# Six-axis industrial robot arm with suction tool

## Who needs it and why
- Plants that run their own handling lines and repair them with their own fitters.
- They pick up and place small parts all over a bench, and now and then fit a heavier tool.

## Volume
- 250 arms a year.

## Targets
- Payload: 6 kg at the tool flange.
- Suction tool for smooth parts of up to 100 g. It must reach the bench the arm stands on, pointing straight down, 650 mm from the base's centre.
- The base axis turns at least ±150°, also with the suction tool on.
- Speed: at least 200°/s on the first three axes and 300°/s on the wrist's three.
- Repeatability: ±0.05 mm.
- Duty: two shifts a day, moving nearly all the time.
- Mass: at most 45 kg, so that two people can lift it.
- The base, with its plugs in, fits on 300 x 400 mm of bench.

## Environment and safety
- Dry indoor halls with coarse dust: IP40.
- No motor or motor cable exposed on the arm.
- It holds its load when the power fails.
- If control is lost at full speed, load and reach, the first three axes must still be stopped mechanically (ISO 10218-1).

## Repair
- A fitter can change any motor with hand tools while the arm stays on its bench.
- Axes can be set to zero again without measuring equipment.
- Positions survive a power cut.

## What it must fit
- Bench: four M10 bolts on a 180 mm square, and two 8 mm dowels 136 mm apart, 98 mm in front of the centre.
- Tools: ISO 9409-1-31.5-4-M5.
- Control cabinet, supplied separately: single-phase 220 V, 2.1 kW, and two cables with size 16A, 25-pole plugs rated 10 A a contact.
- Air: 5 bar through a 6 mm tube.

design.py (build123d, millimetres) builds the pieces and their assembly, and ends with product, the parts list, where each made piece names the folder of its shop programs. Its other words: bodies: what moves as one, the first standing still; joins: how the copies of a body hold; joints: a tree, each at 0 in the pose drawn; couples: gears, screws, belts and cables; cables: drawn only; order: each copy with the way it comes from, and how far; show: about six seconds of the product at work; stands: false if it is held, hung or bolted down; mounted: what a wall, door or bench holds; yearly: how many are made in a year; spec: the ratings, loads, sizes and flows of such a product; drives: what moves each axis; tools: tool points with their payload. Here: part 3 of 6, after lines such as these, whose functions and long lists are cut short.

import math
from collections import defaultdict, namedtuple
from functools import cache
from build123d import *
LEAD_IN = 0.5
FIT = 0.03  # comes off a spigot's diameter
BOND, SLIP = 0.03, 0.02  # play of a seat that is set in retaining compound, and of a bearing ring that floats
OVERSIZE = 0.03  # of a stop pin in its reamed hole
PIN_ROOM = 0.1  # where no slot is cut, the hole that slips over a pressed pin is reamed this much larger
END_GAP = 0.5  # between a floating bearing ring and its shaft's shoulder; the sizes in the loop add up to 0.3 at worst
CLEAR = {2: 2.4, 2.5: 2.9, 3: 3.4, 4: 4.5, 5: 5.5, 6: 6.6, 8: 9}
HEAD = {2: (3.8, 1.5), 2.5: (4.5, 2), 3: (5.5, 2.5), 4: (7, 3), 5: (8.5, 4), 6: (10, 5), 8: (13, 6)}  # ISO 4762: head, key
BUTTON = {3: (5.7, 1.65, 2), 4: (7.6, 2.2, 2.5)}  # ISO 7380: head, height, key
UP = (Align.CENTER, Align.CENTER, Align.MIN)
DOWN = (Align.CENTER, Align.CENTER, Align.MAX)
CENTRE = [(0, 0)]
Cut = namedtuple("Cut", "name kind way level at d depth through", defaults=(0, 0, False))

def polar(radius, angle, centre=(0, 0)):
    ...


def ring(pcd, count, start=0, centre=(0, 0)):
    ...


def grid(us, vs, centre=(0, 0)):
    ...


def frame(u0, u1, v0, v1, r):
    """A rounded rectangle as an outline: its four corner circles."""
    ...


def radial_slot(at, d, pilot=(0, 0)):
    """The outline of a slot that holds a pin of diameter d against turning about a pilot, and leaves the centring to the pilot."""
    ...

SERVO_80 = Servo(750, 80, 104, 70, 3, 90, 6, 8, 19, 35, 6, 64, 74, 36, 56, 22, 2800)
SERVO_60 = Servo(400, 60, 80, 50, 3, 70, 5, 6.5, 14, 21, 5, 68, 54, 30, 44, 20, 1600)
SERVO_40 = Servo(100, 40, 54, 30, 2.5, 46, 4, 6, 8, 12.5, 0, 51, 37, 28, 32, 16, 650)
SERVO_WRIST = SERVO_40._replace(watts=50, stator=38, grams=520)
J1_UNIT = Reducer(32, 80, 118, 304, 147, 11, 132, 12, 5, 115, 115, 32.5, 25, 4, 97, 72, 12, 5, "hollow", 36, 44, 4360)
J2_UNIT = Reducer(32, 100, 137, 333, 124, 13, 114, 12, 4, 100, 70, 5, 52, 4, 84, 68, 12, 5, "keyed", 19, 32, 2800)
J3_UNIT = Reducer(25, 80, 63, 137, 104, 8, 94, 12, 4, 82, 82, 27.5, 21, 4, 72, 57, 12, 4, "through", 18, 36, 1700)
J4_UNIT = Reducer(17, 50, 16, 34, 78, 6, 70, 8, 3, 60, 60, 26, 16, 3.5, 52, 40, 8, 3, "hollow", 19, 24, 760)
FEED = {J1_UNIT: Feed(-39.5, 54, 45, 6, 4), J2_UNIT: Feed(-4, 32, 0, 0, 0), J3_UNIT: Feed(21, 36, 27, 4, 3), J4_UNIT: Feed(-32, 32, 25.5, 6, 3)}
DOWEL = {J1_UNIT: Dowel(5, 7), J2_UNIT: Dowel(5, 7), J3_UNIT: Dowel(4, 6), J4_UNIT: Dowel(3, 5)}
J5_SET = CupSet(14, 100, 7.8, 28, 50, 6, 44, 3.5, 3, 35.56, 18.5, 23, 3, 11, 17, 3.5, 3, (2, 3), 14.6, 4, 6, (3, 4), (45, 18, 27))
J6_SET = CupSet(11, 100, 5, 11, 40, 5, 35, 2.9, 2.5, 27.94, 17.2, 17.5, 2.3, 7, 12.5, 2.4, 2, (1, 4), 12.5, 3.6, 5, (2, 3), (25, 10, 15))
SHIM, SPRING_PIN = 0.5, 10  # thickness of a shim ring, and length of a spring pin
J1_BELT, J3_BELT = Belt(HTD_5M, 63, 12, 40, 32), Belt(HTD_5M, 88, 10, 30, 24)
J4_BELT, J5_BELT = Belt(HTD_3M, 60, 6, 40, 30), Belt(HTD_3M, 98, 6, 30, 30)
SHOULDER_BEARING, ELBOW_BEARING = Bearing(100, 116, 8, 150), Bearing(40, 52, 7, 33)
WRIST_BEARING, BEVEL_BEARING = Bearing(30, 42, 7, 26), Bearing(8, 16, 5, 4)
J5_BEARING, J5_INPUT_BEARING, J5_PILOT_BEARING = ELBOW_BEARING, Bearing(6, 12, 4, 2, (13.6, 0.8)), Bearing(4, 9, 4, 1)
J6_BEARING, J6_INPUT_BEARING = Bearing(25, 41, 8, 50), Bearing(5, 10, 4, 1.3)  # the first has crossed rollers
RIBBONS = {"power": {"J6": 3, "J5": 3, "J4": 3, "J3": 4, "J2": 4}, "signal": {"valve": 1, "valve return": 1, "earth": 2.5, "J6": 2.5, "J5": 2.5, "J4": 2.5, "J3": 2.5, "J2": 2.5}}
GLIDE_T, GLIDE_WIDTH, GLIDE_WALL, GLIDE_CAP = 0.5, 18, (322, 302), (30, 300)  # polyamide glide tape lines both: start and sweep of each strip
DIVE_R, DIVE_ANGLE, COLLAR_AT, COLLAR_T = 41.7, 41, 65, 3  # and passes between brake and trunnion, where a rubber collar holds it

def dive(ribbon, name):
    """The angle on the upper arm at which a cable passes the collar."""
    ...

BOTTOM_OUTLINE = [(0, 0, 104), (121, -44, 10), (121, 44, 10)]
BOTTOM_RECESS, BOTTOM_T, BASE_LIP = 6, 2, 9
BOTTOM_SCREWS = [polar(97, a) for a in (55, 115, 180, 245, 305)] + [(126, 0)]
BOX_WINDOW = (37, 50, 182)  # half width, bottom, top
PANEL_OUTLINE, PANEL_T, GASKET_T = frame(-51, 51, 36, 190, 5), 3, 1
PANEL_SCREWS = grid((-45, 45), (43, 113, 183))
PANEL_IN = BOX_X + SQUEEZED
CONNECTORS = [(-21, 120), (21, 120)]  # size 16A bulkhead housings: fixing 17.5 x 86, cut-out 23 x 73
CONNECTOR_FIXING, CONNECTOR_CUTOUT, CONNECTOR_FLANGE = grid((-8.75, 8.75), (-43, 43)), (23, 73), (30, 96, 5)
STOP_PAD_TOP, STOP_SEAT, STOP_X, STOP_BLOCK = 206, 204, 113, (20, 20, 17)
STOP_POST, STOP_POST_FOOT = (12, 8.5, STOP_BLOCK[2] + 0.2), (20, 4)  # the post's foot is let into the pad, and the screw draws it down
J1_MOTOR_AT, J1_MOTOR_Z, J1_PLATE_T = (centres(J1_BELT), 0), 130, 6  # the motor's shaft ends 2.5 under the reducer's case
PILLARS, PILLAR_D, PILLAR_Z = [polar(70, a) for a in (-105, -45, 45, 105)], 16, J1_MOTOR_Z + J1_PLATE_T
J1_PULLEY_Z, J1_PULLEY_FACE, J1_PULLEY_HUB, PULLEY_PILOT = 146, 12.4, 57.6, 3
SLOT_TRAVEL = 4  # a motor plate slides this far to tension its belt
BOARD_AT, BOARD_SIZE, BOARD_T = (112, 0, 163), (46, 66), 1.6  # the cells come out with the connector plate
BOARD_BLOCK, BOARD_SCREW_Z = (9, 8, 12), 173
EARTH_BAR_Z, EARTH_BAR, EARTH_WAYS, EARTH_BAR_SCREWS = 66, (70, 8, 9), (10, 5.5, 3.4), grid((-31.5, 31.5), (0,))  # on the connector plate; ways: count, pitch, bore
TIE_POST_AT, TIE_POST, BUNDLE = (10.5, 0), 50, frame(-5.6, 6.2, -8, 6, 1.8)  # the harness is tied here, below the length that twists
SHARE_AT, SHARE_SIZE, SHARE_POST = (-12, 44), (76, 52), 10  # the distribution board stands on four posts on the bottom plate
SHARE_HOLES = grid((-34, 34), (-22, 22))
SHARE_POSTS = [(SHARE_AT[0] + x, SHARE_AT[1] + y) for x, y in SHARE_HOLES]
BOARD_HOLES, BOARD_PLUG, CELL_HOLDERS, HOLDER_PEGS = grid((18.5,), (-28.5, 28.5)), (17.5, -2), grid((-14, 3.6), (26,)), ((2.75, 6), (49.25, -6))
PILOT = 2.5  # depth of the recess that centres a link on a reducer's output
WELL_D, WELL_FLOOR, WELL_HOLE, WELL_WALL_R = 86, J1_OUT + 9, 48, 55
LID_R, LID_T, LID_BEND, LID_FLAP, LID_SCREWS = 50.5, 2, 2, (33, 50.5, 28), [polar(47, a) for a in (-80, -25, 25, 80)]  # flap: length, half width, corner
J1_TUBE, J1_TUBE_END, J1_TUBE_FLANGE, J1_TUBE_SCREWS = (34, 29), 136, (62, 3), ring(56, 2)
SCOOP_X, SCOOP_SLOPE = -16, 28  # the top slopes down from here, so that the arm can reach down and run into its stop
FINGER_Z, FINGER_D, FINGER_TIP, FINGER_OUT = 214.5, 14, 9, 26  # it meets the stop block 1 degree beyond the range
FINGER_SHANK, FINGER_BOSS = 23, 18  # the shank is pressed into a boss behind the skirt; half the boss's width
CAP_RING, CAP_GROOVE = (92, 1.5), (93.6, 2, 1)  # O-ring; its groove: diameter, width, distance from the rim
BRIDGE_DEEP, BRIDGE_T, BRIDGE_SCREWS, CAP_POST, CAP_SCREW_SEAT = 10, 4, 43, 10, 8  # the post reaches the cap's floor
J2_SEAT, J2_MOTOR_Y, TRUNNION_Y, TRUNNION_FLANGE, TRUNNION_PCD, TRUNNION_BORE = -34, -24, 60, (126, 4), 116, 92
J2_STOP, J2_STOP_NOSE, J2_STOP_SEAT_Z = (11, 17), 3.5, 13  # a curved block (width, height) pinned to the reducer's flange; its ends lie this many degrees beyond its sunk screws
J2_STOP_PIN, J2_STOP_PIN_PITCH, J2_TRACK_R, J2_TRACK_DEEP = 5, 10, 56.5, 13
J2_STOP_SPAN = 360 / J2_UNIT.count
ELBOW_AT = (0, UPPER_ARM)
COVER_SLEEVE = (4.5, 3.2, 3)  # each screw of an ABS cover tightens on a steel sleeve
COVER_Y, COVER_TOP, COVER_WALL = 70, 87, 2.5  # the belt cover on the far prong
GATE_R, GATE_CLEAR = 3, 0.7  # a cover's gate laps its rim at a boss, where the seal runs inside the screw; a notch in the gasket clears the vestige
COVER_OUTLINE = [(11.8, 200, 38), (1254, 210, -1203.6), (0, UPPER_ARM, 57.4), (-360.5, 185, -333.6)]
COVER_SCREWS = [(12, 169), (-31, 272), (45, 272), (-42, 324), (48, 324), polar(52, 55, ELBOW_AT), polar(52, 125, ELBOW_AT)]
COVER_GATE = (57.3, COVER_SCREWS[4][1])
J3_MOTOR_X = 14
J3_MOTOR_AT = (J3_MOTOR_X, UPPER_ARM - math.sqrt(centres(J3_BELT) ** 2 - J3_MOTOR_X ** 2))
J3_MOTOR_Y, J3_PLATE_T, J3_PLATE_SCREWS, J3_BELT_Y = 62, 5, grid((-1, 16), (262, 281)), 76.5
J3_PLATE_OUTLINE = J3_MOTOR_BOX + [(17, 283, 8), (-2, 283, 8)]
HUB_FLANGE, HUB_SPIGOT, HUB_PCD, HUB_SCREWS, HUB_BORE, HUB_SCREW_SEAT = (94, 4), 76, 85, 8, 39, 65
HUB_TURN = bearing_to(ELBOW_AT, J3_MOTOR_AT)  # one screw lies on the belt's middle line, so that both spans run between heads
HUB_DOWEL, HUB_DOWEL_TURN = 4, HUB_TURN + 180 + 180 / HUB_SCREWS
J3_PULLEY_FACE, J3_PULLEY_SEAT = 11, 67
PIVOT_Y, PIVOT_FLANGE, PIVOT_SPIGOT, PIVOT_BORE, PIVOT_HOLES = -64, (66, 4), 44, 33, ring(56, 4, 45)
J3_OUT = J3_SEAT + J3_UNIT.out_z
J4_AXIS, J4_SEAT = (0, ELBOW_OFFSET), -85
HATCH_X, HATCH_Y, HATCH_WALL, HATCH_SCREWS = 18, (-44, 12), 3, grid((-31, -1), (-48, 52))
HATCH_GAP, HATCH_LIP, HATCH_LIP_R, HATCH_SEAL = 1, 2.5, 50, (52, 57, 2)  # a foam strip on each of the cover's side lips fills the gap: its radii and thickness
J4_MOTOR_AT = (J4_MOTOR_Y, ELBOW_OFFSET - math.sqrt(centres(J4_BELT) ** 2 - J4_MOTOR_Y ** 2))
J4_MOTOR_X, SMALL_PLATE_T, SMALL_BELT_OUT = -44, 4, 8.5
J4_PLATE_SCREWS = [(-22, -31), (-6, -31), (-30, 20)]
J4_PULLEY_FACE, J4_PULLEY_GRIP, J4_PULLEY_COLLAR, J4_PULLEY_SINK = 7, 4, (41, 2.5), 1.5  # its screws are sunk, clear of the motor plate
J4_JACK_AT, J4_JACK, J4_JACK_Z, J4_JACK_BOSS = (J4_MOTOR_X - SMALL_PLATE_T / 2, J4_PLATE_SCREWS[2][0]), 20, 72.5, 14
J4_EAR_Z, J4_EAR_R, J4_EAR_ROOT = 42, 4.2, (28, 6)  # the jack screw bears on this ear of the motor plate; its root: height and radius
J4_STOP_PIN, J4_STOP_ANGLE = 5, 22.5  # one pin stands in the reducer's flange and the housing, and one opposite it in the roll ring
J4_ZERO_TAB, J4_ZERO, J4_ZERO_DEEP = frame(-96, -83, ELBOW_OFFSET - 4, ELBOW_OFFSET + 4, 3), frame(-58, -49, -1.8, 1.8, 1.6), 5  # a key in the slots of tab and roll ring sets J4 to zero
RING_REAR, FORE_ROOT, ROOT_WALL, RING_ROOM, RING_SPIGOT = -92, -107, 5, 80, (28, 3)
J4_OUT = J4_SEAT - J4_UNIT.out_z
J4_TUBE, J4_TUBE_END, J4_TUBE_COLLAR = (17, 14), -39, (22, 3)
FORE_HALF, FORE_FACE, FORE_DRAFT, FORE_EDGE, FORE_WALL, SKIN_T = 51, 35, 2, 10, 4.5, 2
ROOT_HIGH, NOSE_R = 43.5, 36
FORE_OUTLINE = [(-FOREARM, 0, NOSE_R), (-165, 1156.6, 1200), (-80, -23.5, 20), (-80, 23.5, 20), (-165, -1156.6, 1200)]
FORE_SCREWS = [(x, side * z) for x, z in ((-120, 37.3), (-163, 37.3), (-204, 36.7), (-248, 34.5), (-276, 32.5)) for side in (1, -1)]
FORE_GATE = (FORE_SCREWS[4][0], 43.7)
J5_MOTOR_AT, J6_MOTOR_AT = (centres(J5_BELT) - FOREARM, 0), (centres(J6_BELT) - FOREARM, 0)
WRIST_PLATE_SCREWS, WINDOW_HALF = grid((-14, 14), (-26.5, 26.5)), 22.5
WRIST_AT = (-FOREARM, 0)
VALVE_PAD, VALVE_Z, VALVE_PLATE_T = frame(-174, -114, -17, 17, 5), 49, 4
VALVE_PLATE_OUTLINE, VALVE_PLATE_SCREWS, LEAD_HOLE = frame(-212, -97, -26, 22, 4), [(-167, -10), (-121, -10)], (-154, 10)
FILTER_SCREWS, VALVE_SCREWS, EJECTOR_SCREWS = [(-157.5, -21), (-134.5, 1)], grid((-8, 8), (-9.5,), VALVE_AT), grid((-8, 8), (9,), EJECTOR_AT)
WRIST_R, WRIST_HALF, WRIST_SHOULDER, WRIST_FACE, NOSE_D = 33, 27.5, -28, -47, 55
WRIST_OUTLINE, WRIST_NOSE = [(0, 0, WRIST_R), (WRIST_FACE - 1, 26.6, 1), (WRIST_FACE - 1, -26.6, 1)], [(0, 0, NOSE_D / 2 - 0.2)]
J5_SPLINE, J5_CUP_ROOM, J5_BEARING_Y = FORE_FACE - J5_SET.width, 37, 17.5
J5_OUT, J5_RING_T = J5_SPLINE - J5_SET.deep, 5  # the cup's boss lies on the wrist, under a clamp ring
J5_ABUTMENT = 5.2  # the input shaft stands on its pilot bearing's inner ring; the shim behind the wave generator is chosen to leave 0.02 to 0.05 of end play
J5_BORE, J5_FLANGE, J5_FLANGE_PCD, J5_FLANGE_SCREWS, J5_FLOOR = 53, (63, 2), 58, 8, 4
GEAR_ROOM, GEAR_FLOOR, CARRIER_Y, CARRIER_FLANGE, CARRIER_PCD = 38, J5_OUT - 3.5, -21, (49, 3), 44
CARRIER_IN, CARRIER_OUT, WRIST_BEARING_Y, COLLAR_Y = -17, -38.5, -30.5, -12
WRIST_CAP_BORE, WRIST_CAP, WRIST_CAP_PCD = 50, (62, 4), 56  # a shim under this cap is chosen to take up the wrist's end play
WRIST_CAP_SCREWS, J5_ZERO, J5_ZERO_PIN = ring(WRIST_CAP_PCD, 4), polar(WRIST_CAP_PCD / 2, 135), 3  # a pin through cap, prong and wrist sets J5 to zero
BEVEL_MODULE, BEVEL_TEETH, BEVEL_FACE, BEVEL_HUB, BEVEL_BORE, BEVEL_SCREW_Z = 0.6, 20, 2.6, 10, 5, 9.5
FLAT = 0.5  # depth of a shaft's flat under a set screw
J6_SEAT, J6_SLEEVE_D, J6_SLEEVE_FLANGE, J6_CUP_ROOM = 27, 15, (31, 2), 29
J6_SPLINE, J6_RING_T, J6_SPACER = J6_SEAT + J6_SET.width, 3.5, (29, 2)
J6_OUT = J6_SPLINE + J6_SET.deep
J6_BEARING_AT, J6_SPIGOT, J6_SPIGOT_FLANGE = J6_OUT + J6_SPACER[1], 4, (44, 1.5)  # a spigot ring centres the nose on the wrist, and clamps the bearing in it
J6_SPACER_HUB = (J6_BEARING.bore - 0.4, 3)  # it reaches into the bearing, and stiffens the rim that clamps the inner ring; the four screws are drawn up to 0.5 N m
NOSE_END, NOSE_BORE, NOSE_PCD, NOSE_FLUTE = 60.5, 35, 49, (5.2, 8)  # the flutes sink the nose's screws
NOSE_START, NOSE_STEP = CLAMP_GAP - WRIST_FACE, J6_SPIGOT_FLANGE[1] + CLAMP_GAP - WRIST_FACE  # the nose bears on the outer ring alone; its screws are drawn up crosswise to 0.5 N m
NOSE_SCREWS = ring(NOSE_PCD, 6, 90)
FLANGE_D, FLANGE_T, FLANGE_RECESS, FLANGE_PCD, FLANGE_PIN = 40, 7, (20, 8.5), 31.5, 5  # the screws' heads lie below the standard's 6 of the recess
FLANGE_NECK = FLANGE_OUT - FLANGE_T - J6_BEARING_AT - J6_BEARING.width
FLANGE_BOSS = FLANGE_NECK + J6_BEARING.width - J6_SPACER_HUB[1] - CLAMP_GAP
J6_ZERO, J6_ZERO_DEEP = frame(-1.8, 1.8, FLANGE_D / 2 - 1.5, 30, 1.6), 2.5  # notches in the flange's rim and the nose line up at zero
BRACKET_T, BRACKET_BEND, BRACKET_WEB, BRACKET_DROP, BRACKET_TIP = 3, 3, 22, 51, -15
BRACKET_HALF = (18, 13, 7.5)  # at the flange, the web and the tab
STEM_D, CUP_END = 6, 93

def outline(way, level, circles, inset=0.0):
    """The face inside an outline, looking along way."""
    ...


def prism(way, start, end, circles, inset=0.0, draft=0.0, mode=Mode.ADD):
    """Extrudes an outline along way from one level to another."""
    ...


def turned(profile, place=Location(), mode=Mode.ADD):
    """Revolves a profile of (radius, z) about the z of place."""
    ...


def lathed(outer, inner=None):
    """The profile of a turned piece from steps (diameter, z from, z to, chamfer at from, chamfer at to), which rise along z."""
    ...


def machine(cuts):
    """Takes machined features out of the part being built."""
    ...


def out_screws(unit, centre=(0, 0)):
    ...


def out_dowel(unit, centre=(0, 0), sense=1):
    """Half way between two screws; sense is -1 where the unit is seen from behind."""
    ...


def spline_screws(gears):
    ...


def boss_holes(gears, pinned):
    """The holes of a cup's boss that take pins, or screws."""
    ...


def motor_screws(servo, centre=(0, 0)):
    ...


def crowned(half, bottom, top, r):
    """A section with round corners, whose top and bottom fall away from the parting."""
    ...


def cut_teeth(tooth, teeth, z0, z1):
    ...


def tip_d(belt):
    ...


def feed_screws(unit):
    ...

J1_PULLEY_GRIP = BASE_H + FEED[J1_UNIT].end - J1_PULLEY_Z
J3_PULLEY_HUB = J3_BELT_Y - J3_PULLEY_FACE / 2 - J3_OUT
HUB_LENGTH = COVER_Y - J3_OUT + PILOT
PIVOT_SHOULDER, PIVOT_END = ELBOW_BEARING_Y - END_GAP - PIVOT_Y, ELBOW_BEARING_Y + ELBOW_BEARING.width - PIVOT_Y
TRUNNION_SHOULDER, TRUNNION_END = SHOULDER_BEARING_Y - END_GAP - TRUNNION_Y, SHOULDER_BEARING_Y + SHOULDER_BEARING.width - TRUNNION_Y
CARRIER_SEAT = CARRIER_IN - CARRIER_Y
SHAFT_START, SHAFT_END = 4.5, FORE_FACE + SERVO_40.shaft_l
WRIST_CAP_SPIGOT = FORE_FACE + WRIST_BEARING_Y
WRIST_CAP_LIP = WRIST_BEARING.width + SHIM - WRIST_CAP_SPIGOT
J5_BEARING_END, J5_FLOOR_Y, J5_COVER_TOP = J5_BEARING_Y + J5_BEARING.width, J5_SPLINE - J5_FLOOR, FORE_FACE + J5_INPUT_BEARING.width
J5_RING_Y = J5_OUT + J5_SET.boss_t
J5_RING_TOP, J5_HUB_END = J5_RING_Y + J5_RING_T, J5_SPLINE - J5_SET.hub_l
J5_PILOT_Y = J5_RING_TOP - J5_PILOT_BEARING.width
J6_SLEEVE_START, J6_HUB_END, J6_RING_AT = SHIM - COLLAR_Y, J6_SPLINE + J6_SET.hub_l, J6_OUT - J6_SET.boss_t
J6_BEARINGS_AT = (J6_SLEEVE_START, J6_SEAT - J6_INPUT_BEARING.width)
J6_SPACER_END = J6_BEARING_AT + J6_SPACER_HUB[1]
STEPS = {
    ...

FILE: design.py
    "J4 pulley": ([(tip_d(J4_BELT), 0, J4_PULLEY_FACE, 0.4), (J4_PULLEY_COLLAR[0], J4_PULLEY_FACE, J4_PULLEY_FACE + J4_PULLEY_COLLAR[1])],
                  [(J4_UNIT.bore, 0, J4_PULLEY_GRIP), (FEED[J4_UNIT].d, J4_PULLEY_GRIP, J4_PULLEY_FACE + J4_PULLEY_COLLAR[1], 0, 0.3)]),
    "J1 cable tube": ([(J1_TUBE[0], J1_TUBE_END - WELL_FLOOR, -6, LEAD_IN), (WELL_HOLE - 0.2, -6, 0, LEAD_IN), (J1_TUBE_FLANGE[0], 0, J1_TUBE_FLANGE[1])],
                      [(J1_TUBE[1], J1_TUBE_END - WELL_FLOOR, J1_TUBE_FLANGE[1], 1, 2.5)]),
    "J4 cable tube": ([(J4_TUBE[0], FORE_ROOT - RING_SPIGOT[1] - J4_TUBE_END, -9, LEAD_IN), (J4_TUBE[0] + 1 - BOND, -9, 0, (1 - BOND) / 2), (J4_TUBE_COLLAR[0], 0, J4_TUBE_COLLAR[1])],
                      [(J4_TUBE[1], FORE_ROOT - RING_SPIGOT[1] - J4_TUBE_END, J4_TUBE_COLLAR[1], 0.7, 1)]),
    "Shoulder trunnion": ([(TRUNNION_FLANGE[0] - FIT, 0, TRUNNION_FLANGE[1], LEAD_IN), (SHOULDER_BEARING.bore + 5, TRUNNION_FLANGE[1], TRUNNION_SHOULDER),
                           (SHOULDER_BEARING.bore - SLIP, TRUNNION_SHOULDER, TRUNNION_END, 0, LEAD_IN)],
                          [(TRUNNION_BORE, 0, TRUNNION_END, 1, 1)]),

    "Elbow drive hub": ([(HUB_SPIGOT - FIT, HUB_FLANGE[1] - HUB_LENGTH, 0, LEAD_IN), (HUB_FLANGE[0], 0, HUB_FLANGE[1])],
                        [(J3_UNIT.out_d, HUB_FLANGE[1] - HUB_LENGTH, HUB_FLANGE[1] - HUB_LENGTH + PILOT, 0.3), (HUB_BORE, HUB_FLANGE[1] - HUB_LENGTH + PILOT, HUB_FLANGE[1])]),
    "Elbow trunnion": ([(ELBOW_BEARING.bore - SLIP, -PIVOT_END, -PIVOT_SHOULDER, LEAD_IN), (PIVOT_SPIGOT - FIT, -PIVOT_SHOULDER, 0, 0.3), (PIVOT_FLANGE[0], 0, PIVOT_FLANGE[1])],
                       [(PIVOT_BORE, -PIVOT_END, PIVOT_FLANGE[1], 1, 2.5)]),
    "Bevel carrier": ([(GEAR_ROOM - FIT, -CARRIER_SEAT, 0, LEAD_IN), (CARRIER_FLANGE[0], 0, CARRIER_FLANGE[1]), (WRIST_BEARING.bore + 3.5, CARRIER_FLANGE[1], CARRIER_Y - WRIST_BEARING_Y),
                       (WRIST_BEARING.bore - BOND, CARRIER_Y - WRIST_BEARING_Y, CARRIER_Y - CARRIER_OUT, 0, LEAD_IN)],
                      [(BEVEL_BEARING.od, -CARRIER_SEAT, BEVEL_BEARING.width - CARRIER_SEAT, 0.3), (BEVEL_BEARING.od - 2, BEVEL_BEARING.width - CARRIER_SEAT, CARRIER_Y - CARRIER_OUT - BEVEL_BEARING.width),
                       (BEVEL_BEARING.od, CARRIER_Y - CARRIER_OUT - BEVEL_BEARING.width, CARRIER_Y - CARRIER_OUT, 0, 0.3)]),
    "Bevel shaft": ([(BEVEL_BORE - 0.01, SHAFT_START, -COLLAR_Y, 0.3), (BEVEL_BEARING.bore + 2, -COLLAR_Y, -CARRIER_IN), (BEVEL_BEARING.bore - 0.01, -CARRIER_IN, SHAFT_END, 0, 0.3)], None),
    "Wrist bearing cap": ([(WRIST_CAP_BORE - FIT, -WRIST_CAP_SPIGOT, 0, LEAD_IN), (WRIST_CAP[0], 0, WRIST_CAP[1])],
                          [(WRIST_BEARING.od, -WRIST_CAP_SPIGOT, WRIST_CAP_LIP, LEAD_IN), (WRIST_BEARING.od - 3, WRIST_CAP_LIP, WRIST_CAP[1])]),
    "J1 stop post": ([(STOP_POST_FOOT[0] - 0.1, -STOP_POST_FOOT[1], 0, LEAD_IN), (STOP_POST[0], 0, STOP_POST[2], 0, 0.3)], [(STOP_POST[1], -STOP_POST_FOOT[1], STOP_POST[2], 0, 0.3)]),
    "J1 stop finger": ([(FINGER_D + OVERSIZE, -FINGER_SHANK, 4, 1), (FINGER_TIP, FINGER_OUT - 2, FINGER_OUT, 0, 1.5)], None),
    "J5 housing": ([(J5_BEARING.bore - SLIP, J5_BEARING_Y, J5_BEARING_END, 0.3), (J5_BEARING.bore + 3, J5_BEARING_END, J5_FLOOR_Y), (J5_SET.od, J5_FLOOR_Y, WRIST_HALF + 0.5),
                    (J5_BORE - SLIP, WRIST_HALF + 0.5, FORE_FACE, 0.3), (J5_FLANGE[0], FORE_FACE, FORE_FACE + J5_FLANGE[1])],
                   [(J5_CUP_ROOM, J5_BEARING_Y, J5_SPLINE), (J5_SET.od, J5_SPLINE, FORE_FACE + J5_FLANGE[1], 0, 0.3)]),
    "J5 cover": ([(J5_SET.od - SLIP, FORE_FACE, J5_COVER_TOP, 0.3)],
                 [(J5_CUP_ROOM, FORE_FACE, FORE_FACE + J5_INPUT_BEARING.flange[1]), (J5_INPUT_BEARING.od, FORE_FACE + J5_INPUT_BEARING.flange[1], J5_COVER_TOP, 0.3)]),
    "J5 clamp ring": ([(J5_SET.bore - 0.01, GEAR_FLOOR + 0.5, J5_RING_Y, 0.3), (J5_SET.boss, J5_RING_Y, J5_RING_TOP, 0.3)],
                      [(0, GEAR_FLOOR + 0.5, J5_PILOT_Y - 1), (J5_PILOT_BEARING.od - 1.5, J5_PILOT_Y - 1, J5_PILOT_Y), (J5_PILOT_BEARING.od, J5_PILOT_Y, J5_RING_TOP, 0, 0.3)]),
    "J5 input shaft": ([(J5_PILOT_BEARING.bore - 0.01, J5_PILOT_Y, J5_RING_TOP, 0.3), (J5_ABUTMENT, J5_RING_TOP, J5_RING_TOP + END_GAP),
                        (J5_SET.shaft + 2, J5_RING_TOP + END_GAP, J5_HUB_END), (J5_SET.shaft - 0.01, J5_HUB_END, SHAFT_END, 0, 0.3)], None),
    "J6 input sleeve": ([(J6_SLEEVE_D - 0.01, J6_SLEEVE_START, J6_SEAT - J6_SLEEVE_FLANGE[1], LEAD_IN), (J6_SLEEVE_FLANGE[0], J6_SEAT - J6_SLEEVE_FLANGE[1], J6_SEAT)],
                        [(J6_INPUT_BEARING.od, J6_SLEEVE_START, J6_SLEEVE_START + J6_INPUT_BEARING.width, 0.3), (J6_INPUT_BEARING.od - 1.5, J6_SLEEVE_START + J6_INPUT_BEARING.width, J6_BEARINGS_AT[1]),
                         (J6_INPUT_BEARING.od, J6_BEARINGS_AT[1], J6_SEAT - SHIM, 0, 0.3), (J6_CUP_ROOM, J6_SEAT - SHIM, J6_SEAT)]),
    "J6 input shaft": ([(J6_SET.shaft - 0.01, SHAFT_START, J6_HUB_END, 0.3), (J6_SET.shaft + 2, J6_HUB_END, J6_HUB_END + 1.5)], None),
    "J6 clamp ring": ([(J6_SET.boss, J6_RING_AT - J6_RING_T, J6_RING_AT, 0, 0.3), (J6_SET.bore - 0.01, J6_RING_AT, J6_SPACER_END + 3, 0, 0.3)], None),
    "J6 spacer": ([(J6_SET.boss, J6_OUT, J6_OUT + 0.8), (J6_SPACER[0], J6_OUT + 0.8, J6_BEARING_AT), (J6_SPACER_HUB[0], J6_BEARING_AT, J6_SPACER_END, 0, 0.3)],
                  [(J6_SET.bore + 0.1, J6_OUT, J6_SPACER_END, 0.2)]),
    "J6 spigot ring": ([(J6_SET.od - SLIP, -WRIST_FACE - J6_SPIGOT, -WRIST_FACE, LEAD_IN), (J6_SPIGOT_FLANGE[0], -WRIST_FACE, J6_SPIGOT_FLANGE[1] - WRIST_FACE),
                        (J6_BEARING.od - SLIP, J6_SPIGOT_FLANGE[1] - WRIST_FACE, J6_BEARING_AT, 0, 0.3)], [(NOSE_BORE, -WRIST_FACE - J6_SPIGOT, J6_BEARING_AT)]),
    "Wrist nose": ([(NOSE_D, NOSE_START, NOSE_END, 0.3, LEAD_IN)],
                   [(J6_SPIGOT_FLANGE[0] + 0.2, NOSE_START, NOSE_STEP), (J6_BEARING.od, NOSE_STEP, J6_BEARING_AT + J6_BEARING.width, LEAD_IN),
                    (NOSE_BORE, J6_BEARING_AT + J6_BEARING.width, NOSE_END)]),
    "Tool flange": ([(J6_BEARING.bore - 0.01, -FLANGE_BOSS, -FLANGE_NECK, 0.3), (J6_SPACER[0], -FLANGE_NECK, 0), (FLANGE_D - 0.02, 0, FLANGE_T, 0, LEAD_IN)],
                    [(0, -FLANGE_BOSS, FLANGE_T - FLANGE_RECESS[1]), (FLANGE_RECESS[0], FLANGE_T - FLANGE_RECESS[1], FLANGE_T, 0, LEAD_IN)])}


def flats(*spans):
    """The flats of a shaft: diameter, from, to."""
    return [Cut("Flat", "face", "+X", d / 2 - FLAT, frame(-8, 8, z0, z1, 3), 0, 1) for d, z0, z1 in spans]


def boss_cuts(gears, way, level, depth, kind="drill"):
    """The holes of a piece that is screwed and pinned to a cup's boss."""
    return [Cut("Boss screw holes", kind, way, level, boss_holes(gears, False), gears.boss_screw if kind == "tap" else CLEAR[gears.boss_screw], depth, True),
            Cut("Boss pin holes", "drill", way, level, boss_holes(gears, True), gears.boss_hole, depth, True)]


HUB_SEAT_Z = HUB_SCREW_SEAT - COVER_Y + HUB_FLANGE[1]
GEAR_FLAT = (BEVEL_BORE, SHAFT_START - 3, -COLLAR_Y - 0.5)
HOLES = {
    "J1 pulley": [Cut("Screw holes", "drill", "-Z", 0, feed_screws(J1_UNIT), CLEAR[4], J1_PULLEY_GRIP, True)],
    "J3 pulley": [Cut("Counterbores", "pocket", "+Z", J3_PULLEY_HUB + J3_PULLEY_FACE, feed_screws(J3_UNIT), 6.5, J3_PULLEY_HUB + J3_PULLEY_FACE + J3_OUT - J3_PULLEY_SEAT),
                  Cut("Screw holes", "drill", "+Z", J3_PULLEY_SEAT - J3_OUT, feed_screws(J3_UNIT), CLEAR[3], J3_PULLEY_SEAT - J3_OUT, True)],
    "J4 pulley": [Cut("Counterbores", "pocket", "-Z", 0, feed_screws(J4_UNIT), 6, J4_PULLEY_SINK),
                  Cut("Screw holes", "drill", "-Z", J4_PULLEY_SINK, feed_screws(J4_UNIT), CLEAR[3], J4_PULLEY_GRIP - J4_PULLEY_SINK, True)],
    "J1 cable tube": [Cut("Screw holes", "drill", "+Z", J1_TUBE_FLANGE[1], J1_TUBE_SCREWS, CLEAR[3], J1_TUBE_FLANGE[1], True)],
    "Shoulder trunnion": [Cut("Screw holes", "drill", "+Z", TRUNNION_FLANGE[1], ring(TRUNNION_PCD, 6), CLEAR[4], TRUNNION_FLANGE[1], True)],
    "Elbow drive hub": [Cut("Counterbores", "pocket", "+Z", HUB_FLANGE[1], out_screws(J3_UNIT), 8, HUB_FLANGE[1] - HUB_SEAT_Z),
                        Cut("Output screw holes", "drill", "+Z", HUB_SEAT_Z, out_screws(J3_UNIT), CLEAR[4], HUB_SCREW_SEAT - J3_OUT, True),
                        Cut("Output dowel slot", "pocket", "+Z", HUB_FLANGE[1], radial_slot(*out_dowel(J3_UNIT), DOWEL[J3_UNIT].d), 0, COVER_Y - J3_OUT + 0.3),
                        Cut("Flange screw holes", "drill", "+Z", HUB_FLANGE[1], ring(HUB_PCD, HUB_SCREWS, -HUB_TURN), CLEAR[4], HUB_FLANGE[1], True),
                        Cut("Flange dowel slot", "pocket", "+Z", HUB_FLANGE[1], radial_slot(polar(HUB_PCD / 2, -HUB_DOWEL_TURN), HUB_DOWEL), 0, HUB_FLANGE[1] + 0.3)],
    "Elbow trunnion": [Cut("Screw holes", "drill", "+Z", PIVOT_FLANGE[1], PIVOT_HOLES, CLEAR[4], PIVOT_FLANGE[1], True)],
    "Bevel carrier": [Cut("Screw holes", "drill", "+Z", CARRIER_FLANGE[1], ring(CARRIER_PCD, 4, 45), CLEAR[2.5], CARRIER_FLANGE[1], True)],
    "Bevel shaft": flats(GEAR_FLAT, (BEVEL_BEARING.bore, FORE_FACE + 5, SHAFT_END + 3)),
    "Wrist bearing cap": [Cut("Screw holes", "drill", "+Z", WRIST_CAP[1], WRIST_CAP_SCREWS + [J5_ZERO], CLEAR[3], WRIST_CAP[1], True)],
    "J5 housing": [Cut("Flange screw holes", "drill", "+Z", FORE_FACE + J5_FLANGE[1], ring(J5_FLANGE_PCD, J5_FLANGE_SCREWS), CLEAR[2.5], J5_FLANGE[1], True),
                   Cut("Spline threads", "tap", "+Z", J5_SPLINE, spline_screws(J5_SET), J5_SET.screw, J5_FLOOR + SHIM, True)],
    "J5 cover": [Cut("Screw holes", "drill", "+Z", J5_COVER_TOP, spline_screws(J5_SET), CLEAR[J5_SET.screw], J5_INPUT_BEARING.width, True)],
    "J5 clamp ring": boss_cuts(J5_SET, "+Z", J5_RING_TOP, J5_RING_T, "tap"),
    "J5 input shaft": flats((J5_SET.shaft, J5_HUB_END + 0.2, J5_HUB_END + 6.7), (J5_SET.shaft, FORE_FACE + 5, SHAFT_END + 3)),
    "J6 input shaft": flats(GEAR_FLAT, (J6_SET.shaft, J6_HUB_END - 6.7, J6_HUB_END - 0.2)),
    "J6 clamp ring": boss_cuts(J6_SET, "-Z", J6_RING_AT - J6_RING_T, J6_RING_T, "tap")[:1],  # the hollow pins end on its face, which keeps the grease in the cup
    "J6 spacer": boss_cuts(J6_SET, "-Z", J6_OUT, J6_SPACER_END - J6_OUT),
    "Wrist nose": [*[Cut("Flute", "pocket", "+Z", NOSE_END, [(u, v, NOSE_FLUTE[0] / 2), (1.3 * u, 1.3 * v, NOSE_FLUTE[0] / 2)], 0, NOSE_FLUTE[1]) for u, v in NOSE_SCREWS],
                   Cut("Zero notch", "pocket", "+Z", NOSE_END, [(v + 3, -u, r) for u, v, r in J6_ZERO], 0, 0.8),
                   Cut("Screw holes", "drill", "+Z", NOSE_END - NOSE_FLUTE[1], NOSE_SCREWS, CLEAR[2.5], NOSE_END - NOSE_FLUTE[1] - NOSE_START, True)],
    "Tool flange": [*boss_cuts(J6_SET, "+Z", FLANGE_T - FLANGE_RECESS[1], FLANGE_BOSS + FLANGE_T - FLANGE_RECESS[1]),
                    Cut("Pilot of the clamp ring", "ream", "+Z", FLANGE_T - FLANGE_RECESS[1], CENTRE, J6_SET.bore, FLANGE_BOSS + FLANGE_T - FLANGE_RECESS[1], True),
                    Cut("Tool threads", "tap", "+Z", FLANGE_T, ring(FLANGE_PCD, 4, 45), 5, FLANGE_T + FLANGE_NECK, True),
                    Cut("Pin hole", "ream", "+Z", FLANGE_T, [(FLANGE_PCD / 2, 0)], FLANGE_PIN, FLANGE_T + FLANGE_NECK, True),
                    Cut("Zero notch", "pocket", "-Z", 0, J6_ZERO, 0, J6_ZERO_DEEP)]}
TEETH = {"J1 pulley": (J1_BELT, 0, J1_PULLEY_FACE), "J3 pulley": (J3_BELT, J3_PULLEY_HUB, J3_PULLEY_HUB + J3_PULLEY_FACE), "J4 pulley": (J4_BELT, 0, J4_PULLEY_FACE)}


def round_piece(name):
    with BuildPart() as piece:
        turned(lathed(*STEPS[name]))
        if name in TEETH:
            belt, z0, z1 = TEETH[name]
            cut_teeth(belt.tooth, belt.driven, z0, z1)
        machine(HOLES.get(name, []))
    return piece.part


def make_j1_pulley():
    return round_piece("J1 pulley")


def make_j3_pulley():
    return round_piece("J3 pulley")


def make_j4_pulley():
    return round_piece("J4 pulley")


def make_j1_cable_tube():
    return round_piece("J1 cable tube")


def make_j4_cable_tube():
    return round_piece("J4 cable tube")


def make_shoulder_trunnion():
    return round_piece("Shoulder trunnion")


def make_elbow_drive_hub():
    return round_piece("Elbow drive hub")


def make_elbow_trunnion():
    return round_piece("Elbow trunnion")


def make_bevel_carrier():
    return round_piece("Bevel carrier")


def make_bevel_shaft():
    return round_piece("Bevel shaft")


def make_wrist_bearing_cap():
    return round_piece("Wrist bearing cap")


def make_j1_stop_post():
    return round_piece("J1 stop post")


def make_j1_stop_finger():
    return round_piece("J1 stop finger")


def make_j5_housing():
    return round_piece("J5 housing")


def make_j5_cover():
    return round_piece("J5 cover")


def make_j5_clamp_ring():
    return round_piece("J5 clamp ring")


def make_j5_input_shaft():
    return round_piece("J5 input shaft")


def make_j6_input_sleeve():
    return round_piece("J6 input sleeve")


def make_j6_input_shaft():
    return round_piece("J6 input shaft")


def make_j6_clamp_ring():
    return round_piece("J6 clamp ring")


def make_j6_spacer():
    return round_piece("J6 spacer")


def make_j6_spigot_ring():
    return round_piece("J6 spigot ring")


def make_wrist_nose():
    return round_piece("Wrist nose")


def make_tool_flange():
    return round_piece("Tool flange")


RING_OUTLINE = crowned(FORE_HALF - 0.3, -ROOT_HIGH, ROOT_HIGH, FORE_EDGE + 1)
J4_STOP_AT = polar(J4_UNIT.pcd / 2, 180 - J4_STOP_ANGLE)
RING_CUTS = [
    Cut("Room for the J4 reducer", "pocket", "+X", RING_REAR, CENTRE, RING_ROOM, RING_REAR - J4_OUT - PILOT),
    Cut("Pilot on the J4 output", "seat", "+X", J4_OUT + PILOT, CENTRE, J4_UNIT.out_d, PILOT),
    Cut("Bore for the cable tube", "ream", "+X", J4_OUT, CENTRE, J4_TUBE[0] + 1, J4_OUT - FORE_ROOT + RING_SPIGOT[1], True),
    Cut("J4 output holes", "drill", "+X", J4_OUT, out_screws(J4_UNIT), CLEAR[3], J4_OUT - FORE_ROOT, True),
    Cut("J4 dowel slot", "pocket", "+X", J4_OUT, radial_slot(*out_dowel(J4_UNIT, sense=-1), DOWEL[J4_UNIT].d), 0, J4_OUT - FORE_ROOT + 0.3),
    Cut("J4 zero slot", "pocket", "+X", RING_REAR, J4_ZERO, 0, J4_ZERO_DEEP),
    Cut("J4 stop pin hole", "ream", "+X", J4_OUT + PILOT, [J4_STOP_AT], J4_STOP_PIN, J4_OUT + PILOT - FORE_ROOT, True)]


def make_roll_ring():
    with BuildPart() as roll:
        prism("-X", RING_REAR, FORE_ROOT, RING_OUTLINE)
        prism("-X", FORE_ROOT, FORE_ROOT - RING_SPIGOT[1], [(0, 0, (RING_SPIGOT[0] - FIT) / 2)])
        chamfer(roll.edges().sort_by(Axis.X)[0], LEAD_IN)
        machine(RING_CUTS)
    return roll.part


WRIST_CUTS = [
    Cut("J5 bearing seat", "seat", "+Y", WRIST_HALF, CENTRE, J5_BEARING.od + BOND, WRIST_HALF - J5_BEARING_Y),
    Cut("Relief for the inner ring", "pocket", "+Y", J5_BEARING_Y, CENTRE, J5_BEARING.od - 5, END_GAP),
    Cut("Room for the J5 cup", "pocket", "+Y", J5_BEARING_Y - END_GAP, CENTRE, J5_CUP_ROOM + 1, J5_BEARING_Y - END_GAP - J5_OUT),
    Cut("Relief for the cup's diaphragm", "ring", "+Y", J5_OUT, [(0, 0, (J5_CUP_ROOM + J5_SET.boss) / 4)], (J5_CUP_ROOM - J5_SET.boss) / 2, 1),
    Cut("Pilot of the clamp ring", "ream", "+Y", J5_OUT, CENTRE, J5_SET.bore, J5_OUT - GEAR_FLOOR, True),
    *boss_cuts(J5_SET, "+Y", J5_OUT, J5_OUT - GEAR_FLOOR),
    Cut("J5 zero hole", "ream", "-Y", -WRIST_HALF, [J5_ZERO], J5_ZERO_PIN, 5),
    Cut("Recess for the carrier", "pocket", "-Y", -WRIST_HALF, CENTRE, CARRIER_FLANGE[0] + 1, WRIST_HALF + CARRIER_Y),
    Cut("Room for the bevel gears", "seat", "-Y", CARRIER_Y, CENTRE, GEAR_ROOM, GEAR_FLOOR - CARRIER_Y),
    Cut("Carrier threads", "tap", "-Y", CARRIER_Y, ring(CARRIER_PCD, 4, 45), 2.5, 6),
    Cut("J6 spline seat", "seat", "-X", WRIST_FACE, CENTRE, J6_SET.od, -WRIST_FACE - J6_SEAT),
    Cut("Recess for the input sleeve", "pocket", "-X", -J6_SEAT, CENTRE, J6_SLEEVE_FLANGE[0] + 0.2, J6_SLEEVE_FLANGE[1]),
    Cut("Bore for the input sleeve", "seat", "-X", J6_SLEEVE_FLANGE[1] - J6_SEAT, CENTRE, J6_SLEEVE_D, J6_SEAT - J6_SLEEVE_FLANGE[1] + COLLAR_Y),
    Cut("J6 spline threads", "tap", "-X", -J6_SEAT, spline_screws(J6_SET), J6_SET.screw, 5.7),
    Cut("Nose threads", "tap", "-X", WRIST_FACE, NOSE_SCREWS, 2.5, 7.5)]


def make_wrist_body():
    with BuildPart() as wrist:
        prism("+Y", -WRIST_HALF, WRIST_HALF, WRIST_OUTLINE)
        split(bisect_by=Plane.YZ.offset(WRIST_SHOULDER), keep=Keep.TOP)
        prism("-X", WRIST_SHOULDER, WRIST_FACE, WRIST_NOSE)
        machine(WRIST_CUTS)
    return wrist.part


STOP_OUTLINE = frame(-STOP_BLOCK[0] / 2, STOP_BLOCK[0] / 2, -STOP_BLOCK[1] / 2, STOP_BLOCK[1] / 2, 3)
STOP_CUTS = [Cut("Screw hole", "drill", "+Z", STOP_BLOCK[2], CENTRE, STOP_POST[0] + 0.2, STOP_BLOCK[2], True)]


def make_stop_block():
    with BuildPart() as block:
        prism("+Z", 0, STOP_BLOCK[2], STOP_OUTLINE)
        machine(STOP_CUTS)
    return block.part


J2_STOP_AT = polar(J2_UNIT.pcd / 2, J2_STOP_SPAN / 2)  # its middle from the axis, and half the pitch of its screws
J2_STOP_AXIS, J2_STOP_HOLES = (0, -J2_STOP_AT[0]), grid((-J2_STOP_AT[1], J2_STOP_AT[1]), (0,))
J2_STOP_PINS = grid((-J2_STOP_PIN_PITCH / 2, J2_STOP_PIN_PITCH / 2), (J2_TRACK_R - J2_STOP_AT[0],))
J2_STOP_SEAT = Rot(0, 0, J2_STOP_SPAN / 2) * Pos(0, J2_STOP_AT[0], J2_UNIT.flange)  # on the reducer
J2_STOP_OUTLINE = [circle for side in (1, -1) for circle in ((*polar(J2_TRACK_R, 90 - side * (J2_STOP_SPAN / 2 + J2_STOP_NOSE), J2_STOP_AXIS), J2_STOP[0] / 2),
                                                             (*J2_STOP_AXIS, side * (J2_TRACK_R - 0.1) + J2_STOP[0] / 2))]
J2_STOP_CUTS = [Cut("Counterbores", "pocket", "+Z", J2_STOP[1], J2_STOP_HOLES, 7.5, J2_STOP[1] - J2_STOP_SEAT_Z),
                Cut("Screw holes", "drill", "+Z", J2_STOP_SEAT_Z, J2_STOP_HOLES, CLEAR[4], J2_STOP_SEAT_Z, True), Cut("Pin holes", "ream", "+Z", J2_STOP[1], J2_STOP_PINS, J2_STOP_PIN + PIN_ROOM, J2_STOP[1], True)]


def make_j2_stop():
    with BuildPart() as block:
        prism("+Z", 0, J2_STOP[1], J2_STOP_OUTLINE)
        machine(J2_STOP_CUTS)
    return block.part


# ================================================================ plates: thickness, outline, cut-outs, and holes that are tapped afterwards
Plate = namedtuple("Plate", "thick outline cutouts taps", defaults=((),))


def holes(points, d):
    return [[(*at, d / 2)] for at in points]


def slots(points, d, angle=0):
    return [[(*polar(side * SLOT_TRAVEL / 2, angle, at), d / 2) for side in (-1, 1)] for at in points]


def motor_plate(thick, rim, servo, at, fixings):
    return Plate(thick, rim, holes([at], servo.pilot + 0.3) + fixings, [(motor_screws(servo, at), servo.screw)])


def mirrored(circles):
    """The lower half of an outline, and its image above."""
    return circles + [(u, -v, r) for u, v, r in circles[::-1]]


def hatch_seal():
    inner, outer, thick = HATCH_SEAL
    middle, half = (inner + outer) / 2 + 0.1, (outer - inner) / 2
    end = math.degrees(math.acos((HATCH_X + half) / middle))
    return Plate(thick, [(*polar(middle, -end), half), (0, 0, outer), (*polar(middle, end), half), (0, 0, -inner)], [])


FORE_FALL, SLEEVE_HOLE = 1.2, COVER_SLEEVE[0] + 0.1  # the draft takes this off the forearm's outline
GATE_NOTCH = 2 * (GATE_R + GATE_CLEAR)
J4_CORNERS = motor_screws(SERVO_40, J4_MOTOR_AT)
PLATES = {
    "Bottom plate": Plate(BOTTOM_T, [(u, v, r - 0.5) for u, v, r in BOTTOM_OUTLINE], holes(BOTTOM_SCREWS, CLEAR[4]) + holes([TIE_POST_AT], CLEAR[4]) + holes(SHARE_POSTS, CLEAR[3])),
    "Connector plate": Plate(PANEL_T, PANEL_OUTLINE, holes(PANEL_SCREWS, CLEAR[4]) + [frame(y - CONNECTOR_CUTOUT[0] / 2, y + CONNECTOR_CUTOUT[0] / 2, z - CONNECTOR_CUTOUT[1] / 2, z + CONNECTOR_CUTOUT[1] / 2, 2) for y, z in CONNECTORS],
                             [([(y + u, z + v) for y, z in CONNECTORS for u, v in CONNECTOR_FIXING] + [(y, BOARD_SCREW_Z) for _, y in BOARD_HOLES]
                               + [(y, EARTH_BAR_Z) for y, _ in EARTH_BAR_SCREWS], 3)]),
    "Connector gasket": Plate(GASKET_T, PANEL_OUTLINE, holes(PANEL_SCREWS, CLEAR[4]) + [frame(-BOX_WINDOW[0], BOX_WINDOW[0], *BOX_WINDOW[1:], 8)]),

    "Belt cover gasket": Plate(GASKET_T, COVER_OUTLINE, holes(COVER_SCREWS, SLEEVE_HOLE) + holes([COVER_GATE], GATE_NOTCH) + [[(J3_MOTOR_X, 214, 24), (56, 318, -15), (*ELBOW_AT, HUB_FLANGE[0] / 2 + 0.2)]]),
    "Forearm gasket": Plate(GASKET_T, [(*WRIST_AT, NOSE_R - FORE_FALL)] + mirrored([(*FORE_OUTLINE[1][:2], FORE_OUTLINE[1][2] - FORE_FALL), (FORE_ROOT - 3.4, -38.1, 3)]),
                            holes(FORE_SCREWS, SLEEVE_HOLE) + holes([FORE_GATE], GATE_NOTCH) + [[(*WRIST_AT, J5_FLANGE[0] / 2 + 0.6)] + mirrored([
                                (*FORE_SCREWS[9], -4.4), (J5_MOTOR_AT[0] - 14, -24.5, 9.5), (*FORE_SCREWS[7], -4.4), (J5_MOTOR_AT[0] + 14, -24.5, 9.5), (*FORE_SCREWS[5], -4.4), (FORE_ROOT - 7, -29.8, 3)])]),
    "Elbow cover seal": hatch_seal(),
    "Harness collar": Plate(COLLAR_T, [(0, 0, TRUNNION_BORE / 2 + 0.2)], holes(CENTRE, SERVO_80.brake_d - 1.6) + [
        [(*polar(DIVE_R, dive(ribbon, name)), sizes[size] / 2) for name, size in ((next(iter(sizes)), "J6"), ("J3", "J3"))] for ribbon, sizes in RIBBONS.items()]),  # the knife cuts that open ring and slots are left out
    "Cap bridge": Plate(BRIDGE_T, frame(-BRIDGE_SCREWS - 4.3, BRIDGE_SCREWS + 4.3, -5.5, 5.5, 4), holes(grid((-BRIDGE_SCREWS, BRIDGE_SCREWS), (0,)), CLEAR[3]), [(CENTRE, 4)]),
    "J1 motor plate": motor_plate(J1_PLATE_T, [(*PILLARS[0], 11), (*PILLARS[1], 11), (102, -34, 6), (102, 34, 6), (*PILLARS[2], 11), (*PILLARS[3], 11), (-22, 0, 10)], SERVO_80, J1_MOTOR_AT,
                                  holes(CENTRE, J1_TUBE[0] + 8) + slots(PILLARS, CLEAR[6])),
    "J3 motor plate": motor_plate(J3_PLATE_T, J3_PLATE_OUTLINE, SERVO_60, J3_MOTOR_AT, slots(J3_PLATE_SCREWS, CLEAR[5], 90)),
    "J4 motor plate": motor_plate(SMALL_PLATE_T, [(*J4_CORNERS[2], 4.2), *[(y, z - SLOT_TRAVEL / 2, 4.2) for y, z in J4_PLATE_SCREWS[:2]], (*J4_CORNERS[3], 4.2), (*J4_CORNERS[0], 4), (*J4_AXIS, -13),
                                                  (J4_JACK_AT[1] + J4_EAR_R + J4_EAR_ROOT[1], J4_EAR_ROOT[0], -J4_EAR_ROOT[1]), (J4_JACK_AT[1], J4_EAR_Z, J4_EAR_R), (*J4_CORNERS[1], 4.2)],
                                  SERVO_40, J4_MOTOR_AT, slots(J4_PLATE_SCREWS, CLEAR[3], 90)),
    "Wrist motor plate": motor_plate(SMALL_PLATE_T, mirrored([(-16.3, -26.5, 4.5), (-11.7, -26.5, 4.5), (0, -38, -9), (11.7, -26.5, 4.5), (16.3, -26.5, 4.5)]), SERVO_WRIST, (0, 0),
                                     slots(WRIST_PLATE_SCREWS, CLEAR[3])),  # its waist passes a cover screw
    "Valve plate": Plate(VALVE_PLATE_T, VALVE_PLATE_OUTLINE, holes(VALVE_PLATE_SCREWS, CLEAR[4]) + holes([LEAD_HOLE], 6), [(FILTER_SCREWS + VALVE_SCREWS + EJECTOR_SCREWS, 3)])}


def flat_piece(name):
    plate = PLATES[name]
    with BuildPart() as piece:
        prism("+Z", 0, plate.thick, plate.outline)
        extrude([outline("+Z", 0, cutout) for cutout in plate.cutouts], amount=plate.thick, mode=Mode.SUBTRACT)
        for points, d in plate.taps:
            with Locations(*points):
                Hole(d / 2)
    return piece.part


def make_bottom_plate():
    return flat_piece("Bottom plate")


def make_connector_plate():
    return flat_piece("Connector plate")


def make_connector_gasket():
    return flat_piece("Connector gasket")


def make_belt_cover_gasket():
    return flat_piece("Belt cover gasket")


def make_forearm_gasket():
    return flat_piece("Forearm gasket")


def make_elbow_cover_seal():
    return flat_piece("Elbow cover seal")


def make_harness_collar():
    return flat_piece("Harness collar")


def make_cap_bridge():
    return flat_piece("Cap bridge")


def make_j1_motor_plate():
    return flat_piece("J1 motor plate")


def make_j3_motor_plate():
    return flat_piece("J3 motor plate")


def make_j4_motor_plate():
    return flat_piece("J4 motor plate")


def make_wrist_motor_plate():
    return flat_piece("Wrist motor plate")


def make_valve_plate():
    return flat_piece("Valve plate")


def make_turret_lid():
    length, half, corner = LID_FLAP
    hinge_line = Axis((SCOOP_X, 0, -LID_BEND), (0, -1, 0))
    with BuildPart() as lid:
        prism("+Z", 0, LID_T, [(0, 0, LID_R), (SCOOP_X - corner, half - 3, 3), (SCOOP_X - corner, 3 - half, 3)])
        split(bisect_by=Plane.YZ.offset(SCOOP_X), keep=Keep.TOP)
        root = lid.faces().sort_by(Axis.X)[0]
        revolve(root, hinge_line, SCOOP_SLOPE)
        extrude(root.rotate(hinge_line, SCOOP_SLOPE), amount=length)
        fillet([edge for edge in lid.edges() if abs(edge.length - LID_T) < 0.01 and edge.center().X < SCOOP_X - length / 2], corner)
        with Locations(*LID_SCREWS):
            Hole(CLEAR[3] / 2)
    return lid.part


BRACKET_NECK, BRACKET_NOSE = (9, 15), 10  # where the web and the tab narrow
BRACKET_CUTS = [Cut("Screw holes", "drill", "+Z", 0, ring(FLANGE_PCD, 4, 45), CLEAR[5], BRACKET_T, True), Cut("Pin hole", "drill", "+Z", 0, [(-FLANGE_PCD / 2, 0)], FLANGE_PIN + 0.2, BRACKET_T, True),
                Cut("Stem hole", "drill", "-Z", -BRACKET_DROP, CENTRE, CLEAR[STEM_D], BRACKET_T, True)]


def make_tool_bracket():
    wide, web, tab = BRACKET_HALF
    back = FLANGE_D / 2 + 1
    with BuildPart() as bracket:
        prism("+Y", -wide, wide, frame(-60, BRACKET_WEB, -BRACKET_DROP, 0, BRACKET_BEND + BRACKET_T))
        prism("+Y", -wide, wide, frame(-70, BRACKET_WEB - BRACKET_T, BRACKET_T - BRACKET_DROP, -BRACKET_T, BRACKET_BEND), mode=Mode.SUBTRACT)
        with BuildSketch(Plane.YZ):  # the web
            Polygon((-wide, 0), (-wide, -BRACKET_NECK[0]), (-web, -BRACKET_NECK[1]), (-web, -BRACKET_DROP), (web, -BRACKET_DROP), (web, -BRACKET_NECK[1]), (wide, -BRACKET_NECK[0]), (wide, 0), align=None)
        extrude(amount=back + 5, both=True, mode=Mode.INTERSECT)
        with BuildSketch(Plane.XY.offset(-BRACKET_DROP)):  # the tab
            Polygon((BRACKET_NOSE + 5, web), (BRACKET_NOSE + 5, wide), (-30, wide), (-30, -wide), (BRACKET_NOSE + 5, -wide), (BRACKET_NOSE + 5, -web), (BRACKET_NOSE + 4, -tab),
                    (BRACKET_TIP, -tab), (BRACKET_TIP, tab), (BRACKET_NOSE + 4, tab), align=None)
        extrude(amount=BRACKET_T, dir=(0, 0, 1), mode=Mode.SUBTRACT)
        split(bisect_by=Plane.YZ.offset(-back), keep=Keep.TOP)
        machine(BRACKET_CUTS)
    return bracket.part


def make_battery_board():
    with BuildPart() as board:
        Box(*BOARD_SIZE, BOARD_T, align=UP)
        with Locations(*BOARD_HOLES):
            Hole(1.6)
        with Locations(*[(x + across, y - along) for x, y in CELL_HOLDERS for along, across in HOLDER_PEGS]):
            Hole(1.32)
    return board.part


def make_distribution_board():
    with BuildPart() as board:
        Box(*SHARE_SIZE, BOARD_T, align=UP)
        with Locations(*SHARE_HOLES):
            Hole(1.6)
    return board.part


# ================================================================ bought parts
@cache
def cap_screw(d, length):
    head, key = HEAD[d]
    with BuildPart() as screw:
        turned(lathed([(d, -length, 0, 0.12 * d), (head, 0, d, 0, 0.1 * d)]))
        with BuildSketch(Plane.XY.offset(d)):
            RegularPolygon(key / 2, 6, major_radius=False)
        extrude(amount=-0.55 * d, mode=Mode.SUBTRACT)
    return screw.part


@cache
def button_screw(d, length):
    head, high, key = BUTTON[d]
    with BuildPart() as screw:
        with BuildSketch(Plane.XZ):
            with BuildLine():
                Polyline((0.7 * key, high), (0, high), (0, -length), (0.38 * d, -length), (d / 2, 0.12 * d - length), (d / 2, 0), (head / 2, 0), (head / 2, 0.15 * high))
                RadiusArc((head / 2, 0.15 * high), (0.7 * key, high), -0.6 * head)
            make_face()
        revolve(axis=Axis.Z)
        with BuildSketch(Plane.XY.offset(high)):
            RegularPolygon(key / 2, 6, major_radius=False)
        extrude(amount=-0.6 * high, mode=Mode.SUBTRACT)
    return screw.part


def set_screw(d, length):
    with BuildPart() as screw:
        turned(lathed([(d, -length, 0, 0.12 * d)]))
        with BuildSketch():
            RegularPolygon(d / 4, 6, major_radius=False)
        extrude(amount=-0.5 * d, mode=Mode.SUBTRACT)
    return screw.part


def dowel(d, length):
    with BuildPart() as pin:
        turned(lathed([(d, 0, length, 0.1 * d, 0.1 * d)]))
    return pin.part


def sleeve(od, bore, length):
    with BuildPart() as piece:
        Cylinder(od / 2, length, align=UP)
        Hole(bore / 2)
    return piece.part


def hexagon(flats, d, length, stud=0):
    """A nut or a standoff; a stud points down."""
    with BuildPart() as piece:
        with BuildSketch():
            RegularPolygon(flats / 2, 6, major_radius=False)
        extrude(amount=length)
        with Locations((0, 0, length)):
            Hole(d / 2, length - 3 if stud else length)
        if stud:
            Cylinder(d / 2, stud, align=DOWN)
    return piece.part


def bearing_ring(bearing, outer):  # balls, cage and seals are drawn in one with the rings, as a rib that runs in a raceway
    wall, width, play = (bearing.od - bearing.bore) / 2, bearing.width, 0.03 * outer
    lip, rib, low, high = bearing.bore + 0.8 * wall + 0.2 * outer, bearing.bore + 1.3 * wall + 2 * play, 0.3 * width - play, 0.7 * width + play
    race = [(lip, 0, low), (rib, low, high), (lip, high, width)]
    rim = [(bearing.flange[0], 0, bearing.flange[1]), (bearing.od, bearing.flange[1], width)] if bearing.flange else [(bearing.od, 0, width)]
    with BuildPart() as piece:
        turned(lathed(rim, race) if outer else lathed(race, [(bearing.bore, 0, width)]))
    return piece.part


def spring_pin(d):
    with BuildPart() as pin:
        turned(lathed([(d, 0, SPRING_PIN, 0.1 * d, 0.1 * d)], [(0.6 * d, 0, SPRING_PIN)]))
        Box(d, 0.1 * d, SPRING_PIN, align=(Align.MIN, Align.CENTER, Align.MIN), mode=Mode.SUBTRACT)
    return pin.part


def glide_tape(radius, start, sweep):
    """As stuck on; radius is that of its inner face."""
    with BuildPart() as tape:
        with BuildSketch(Plane.XZ.rotated((0, 0, start))):
            with Locations((radius, 0)):
                Rectangle(GLIDE_T, GLIDE_WIDTH, align=(Align.MIN, Align.MIN))
        revolve(axis=Axis.Z, revolution_arc=sweep)
    return tape.part


def o_ring():
    """As fitted, stretched onto its groove."""
    with BuildPart() as seal:
        Torus((CAP_GROOVE[0] + CAP_RING[1]) / 2, CAP_RING[1] / 2)
    return seal.part


def earth_bar():  # its ten clamping screws are drawn in one with it
    (length, width, high), (count, pitch, bore) = EARTH_BAR, EARTH_WAYS
    with BuildPart() as bar:
        Box(length, width, high, align=UP)
        with Locations((0, 0, high)):
            with GridLocations(pitch, 1, count, 1):
                Hole(bore / 2, high - 2)
                with Locations((0, -width / 2, -3.5)):
                    Cylinder(2.3, 4, rotation=(90, 0, 0), align=UP)
        with Locations(*EARTH_BAR_SCREWS):
            Hole(CLEAR[3] / 2)
    return bar.part


BLOCK_CUTS = [Cut("Thread", "tap", "-Z", 0, [(BOARD_AT[0] + BOARD_HOLES[0][0] - PANEL_IN, 0)], 3, 5.2, True),
              Cut("Screw hole", "drill", "+X", 0, [(0, BOARD_SCREW_Z - BOARD_AT[2] - BOARD_T)], CLEAR[3], BOARD_BLOCK[0], True),
              Cut("Counterbore", "pocket", "-X", -BOARD_BLOCK[0], [(0, BOARD_SCREW_Z - BOARD_AT[2] - BOARD_T)], 6, 2)]


def board_block():
    with BuildPart() as block:
        Box(*BOARD_BLOCK, align=(Align.MAX, Align.CENTER, Align.MIN))
        machine(BLOCK_CUTS)
    return block.part


def earth_lug():
    with BuildPart() as lug:
        prism("+Z", 0, 1, [(0, 0, 5), (8, 0, 2)])
        prism("+X", 7, 14, [(0, 2, 2)])
        Hole(2.65)
    return lug.part


def cable_tie():
    """Round the harness and its post."""
    inside = BUNDLE[:2] + [(*TIE_POST_AT, 4.04)] + BUNDLE[2:]
    with BuildPart() as tie:
        prism("+Z", 0, 4.8, inside, -1.2)
        prism("+Z", -1, 5.8, frame(-11.2, -5, -3, 3, 1))
        prism("+Z", -1, 5.8, inside, mode=Mode.SUBTRACT)
    return tie.part
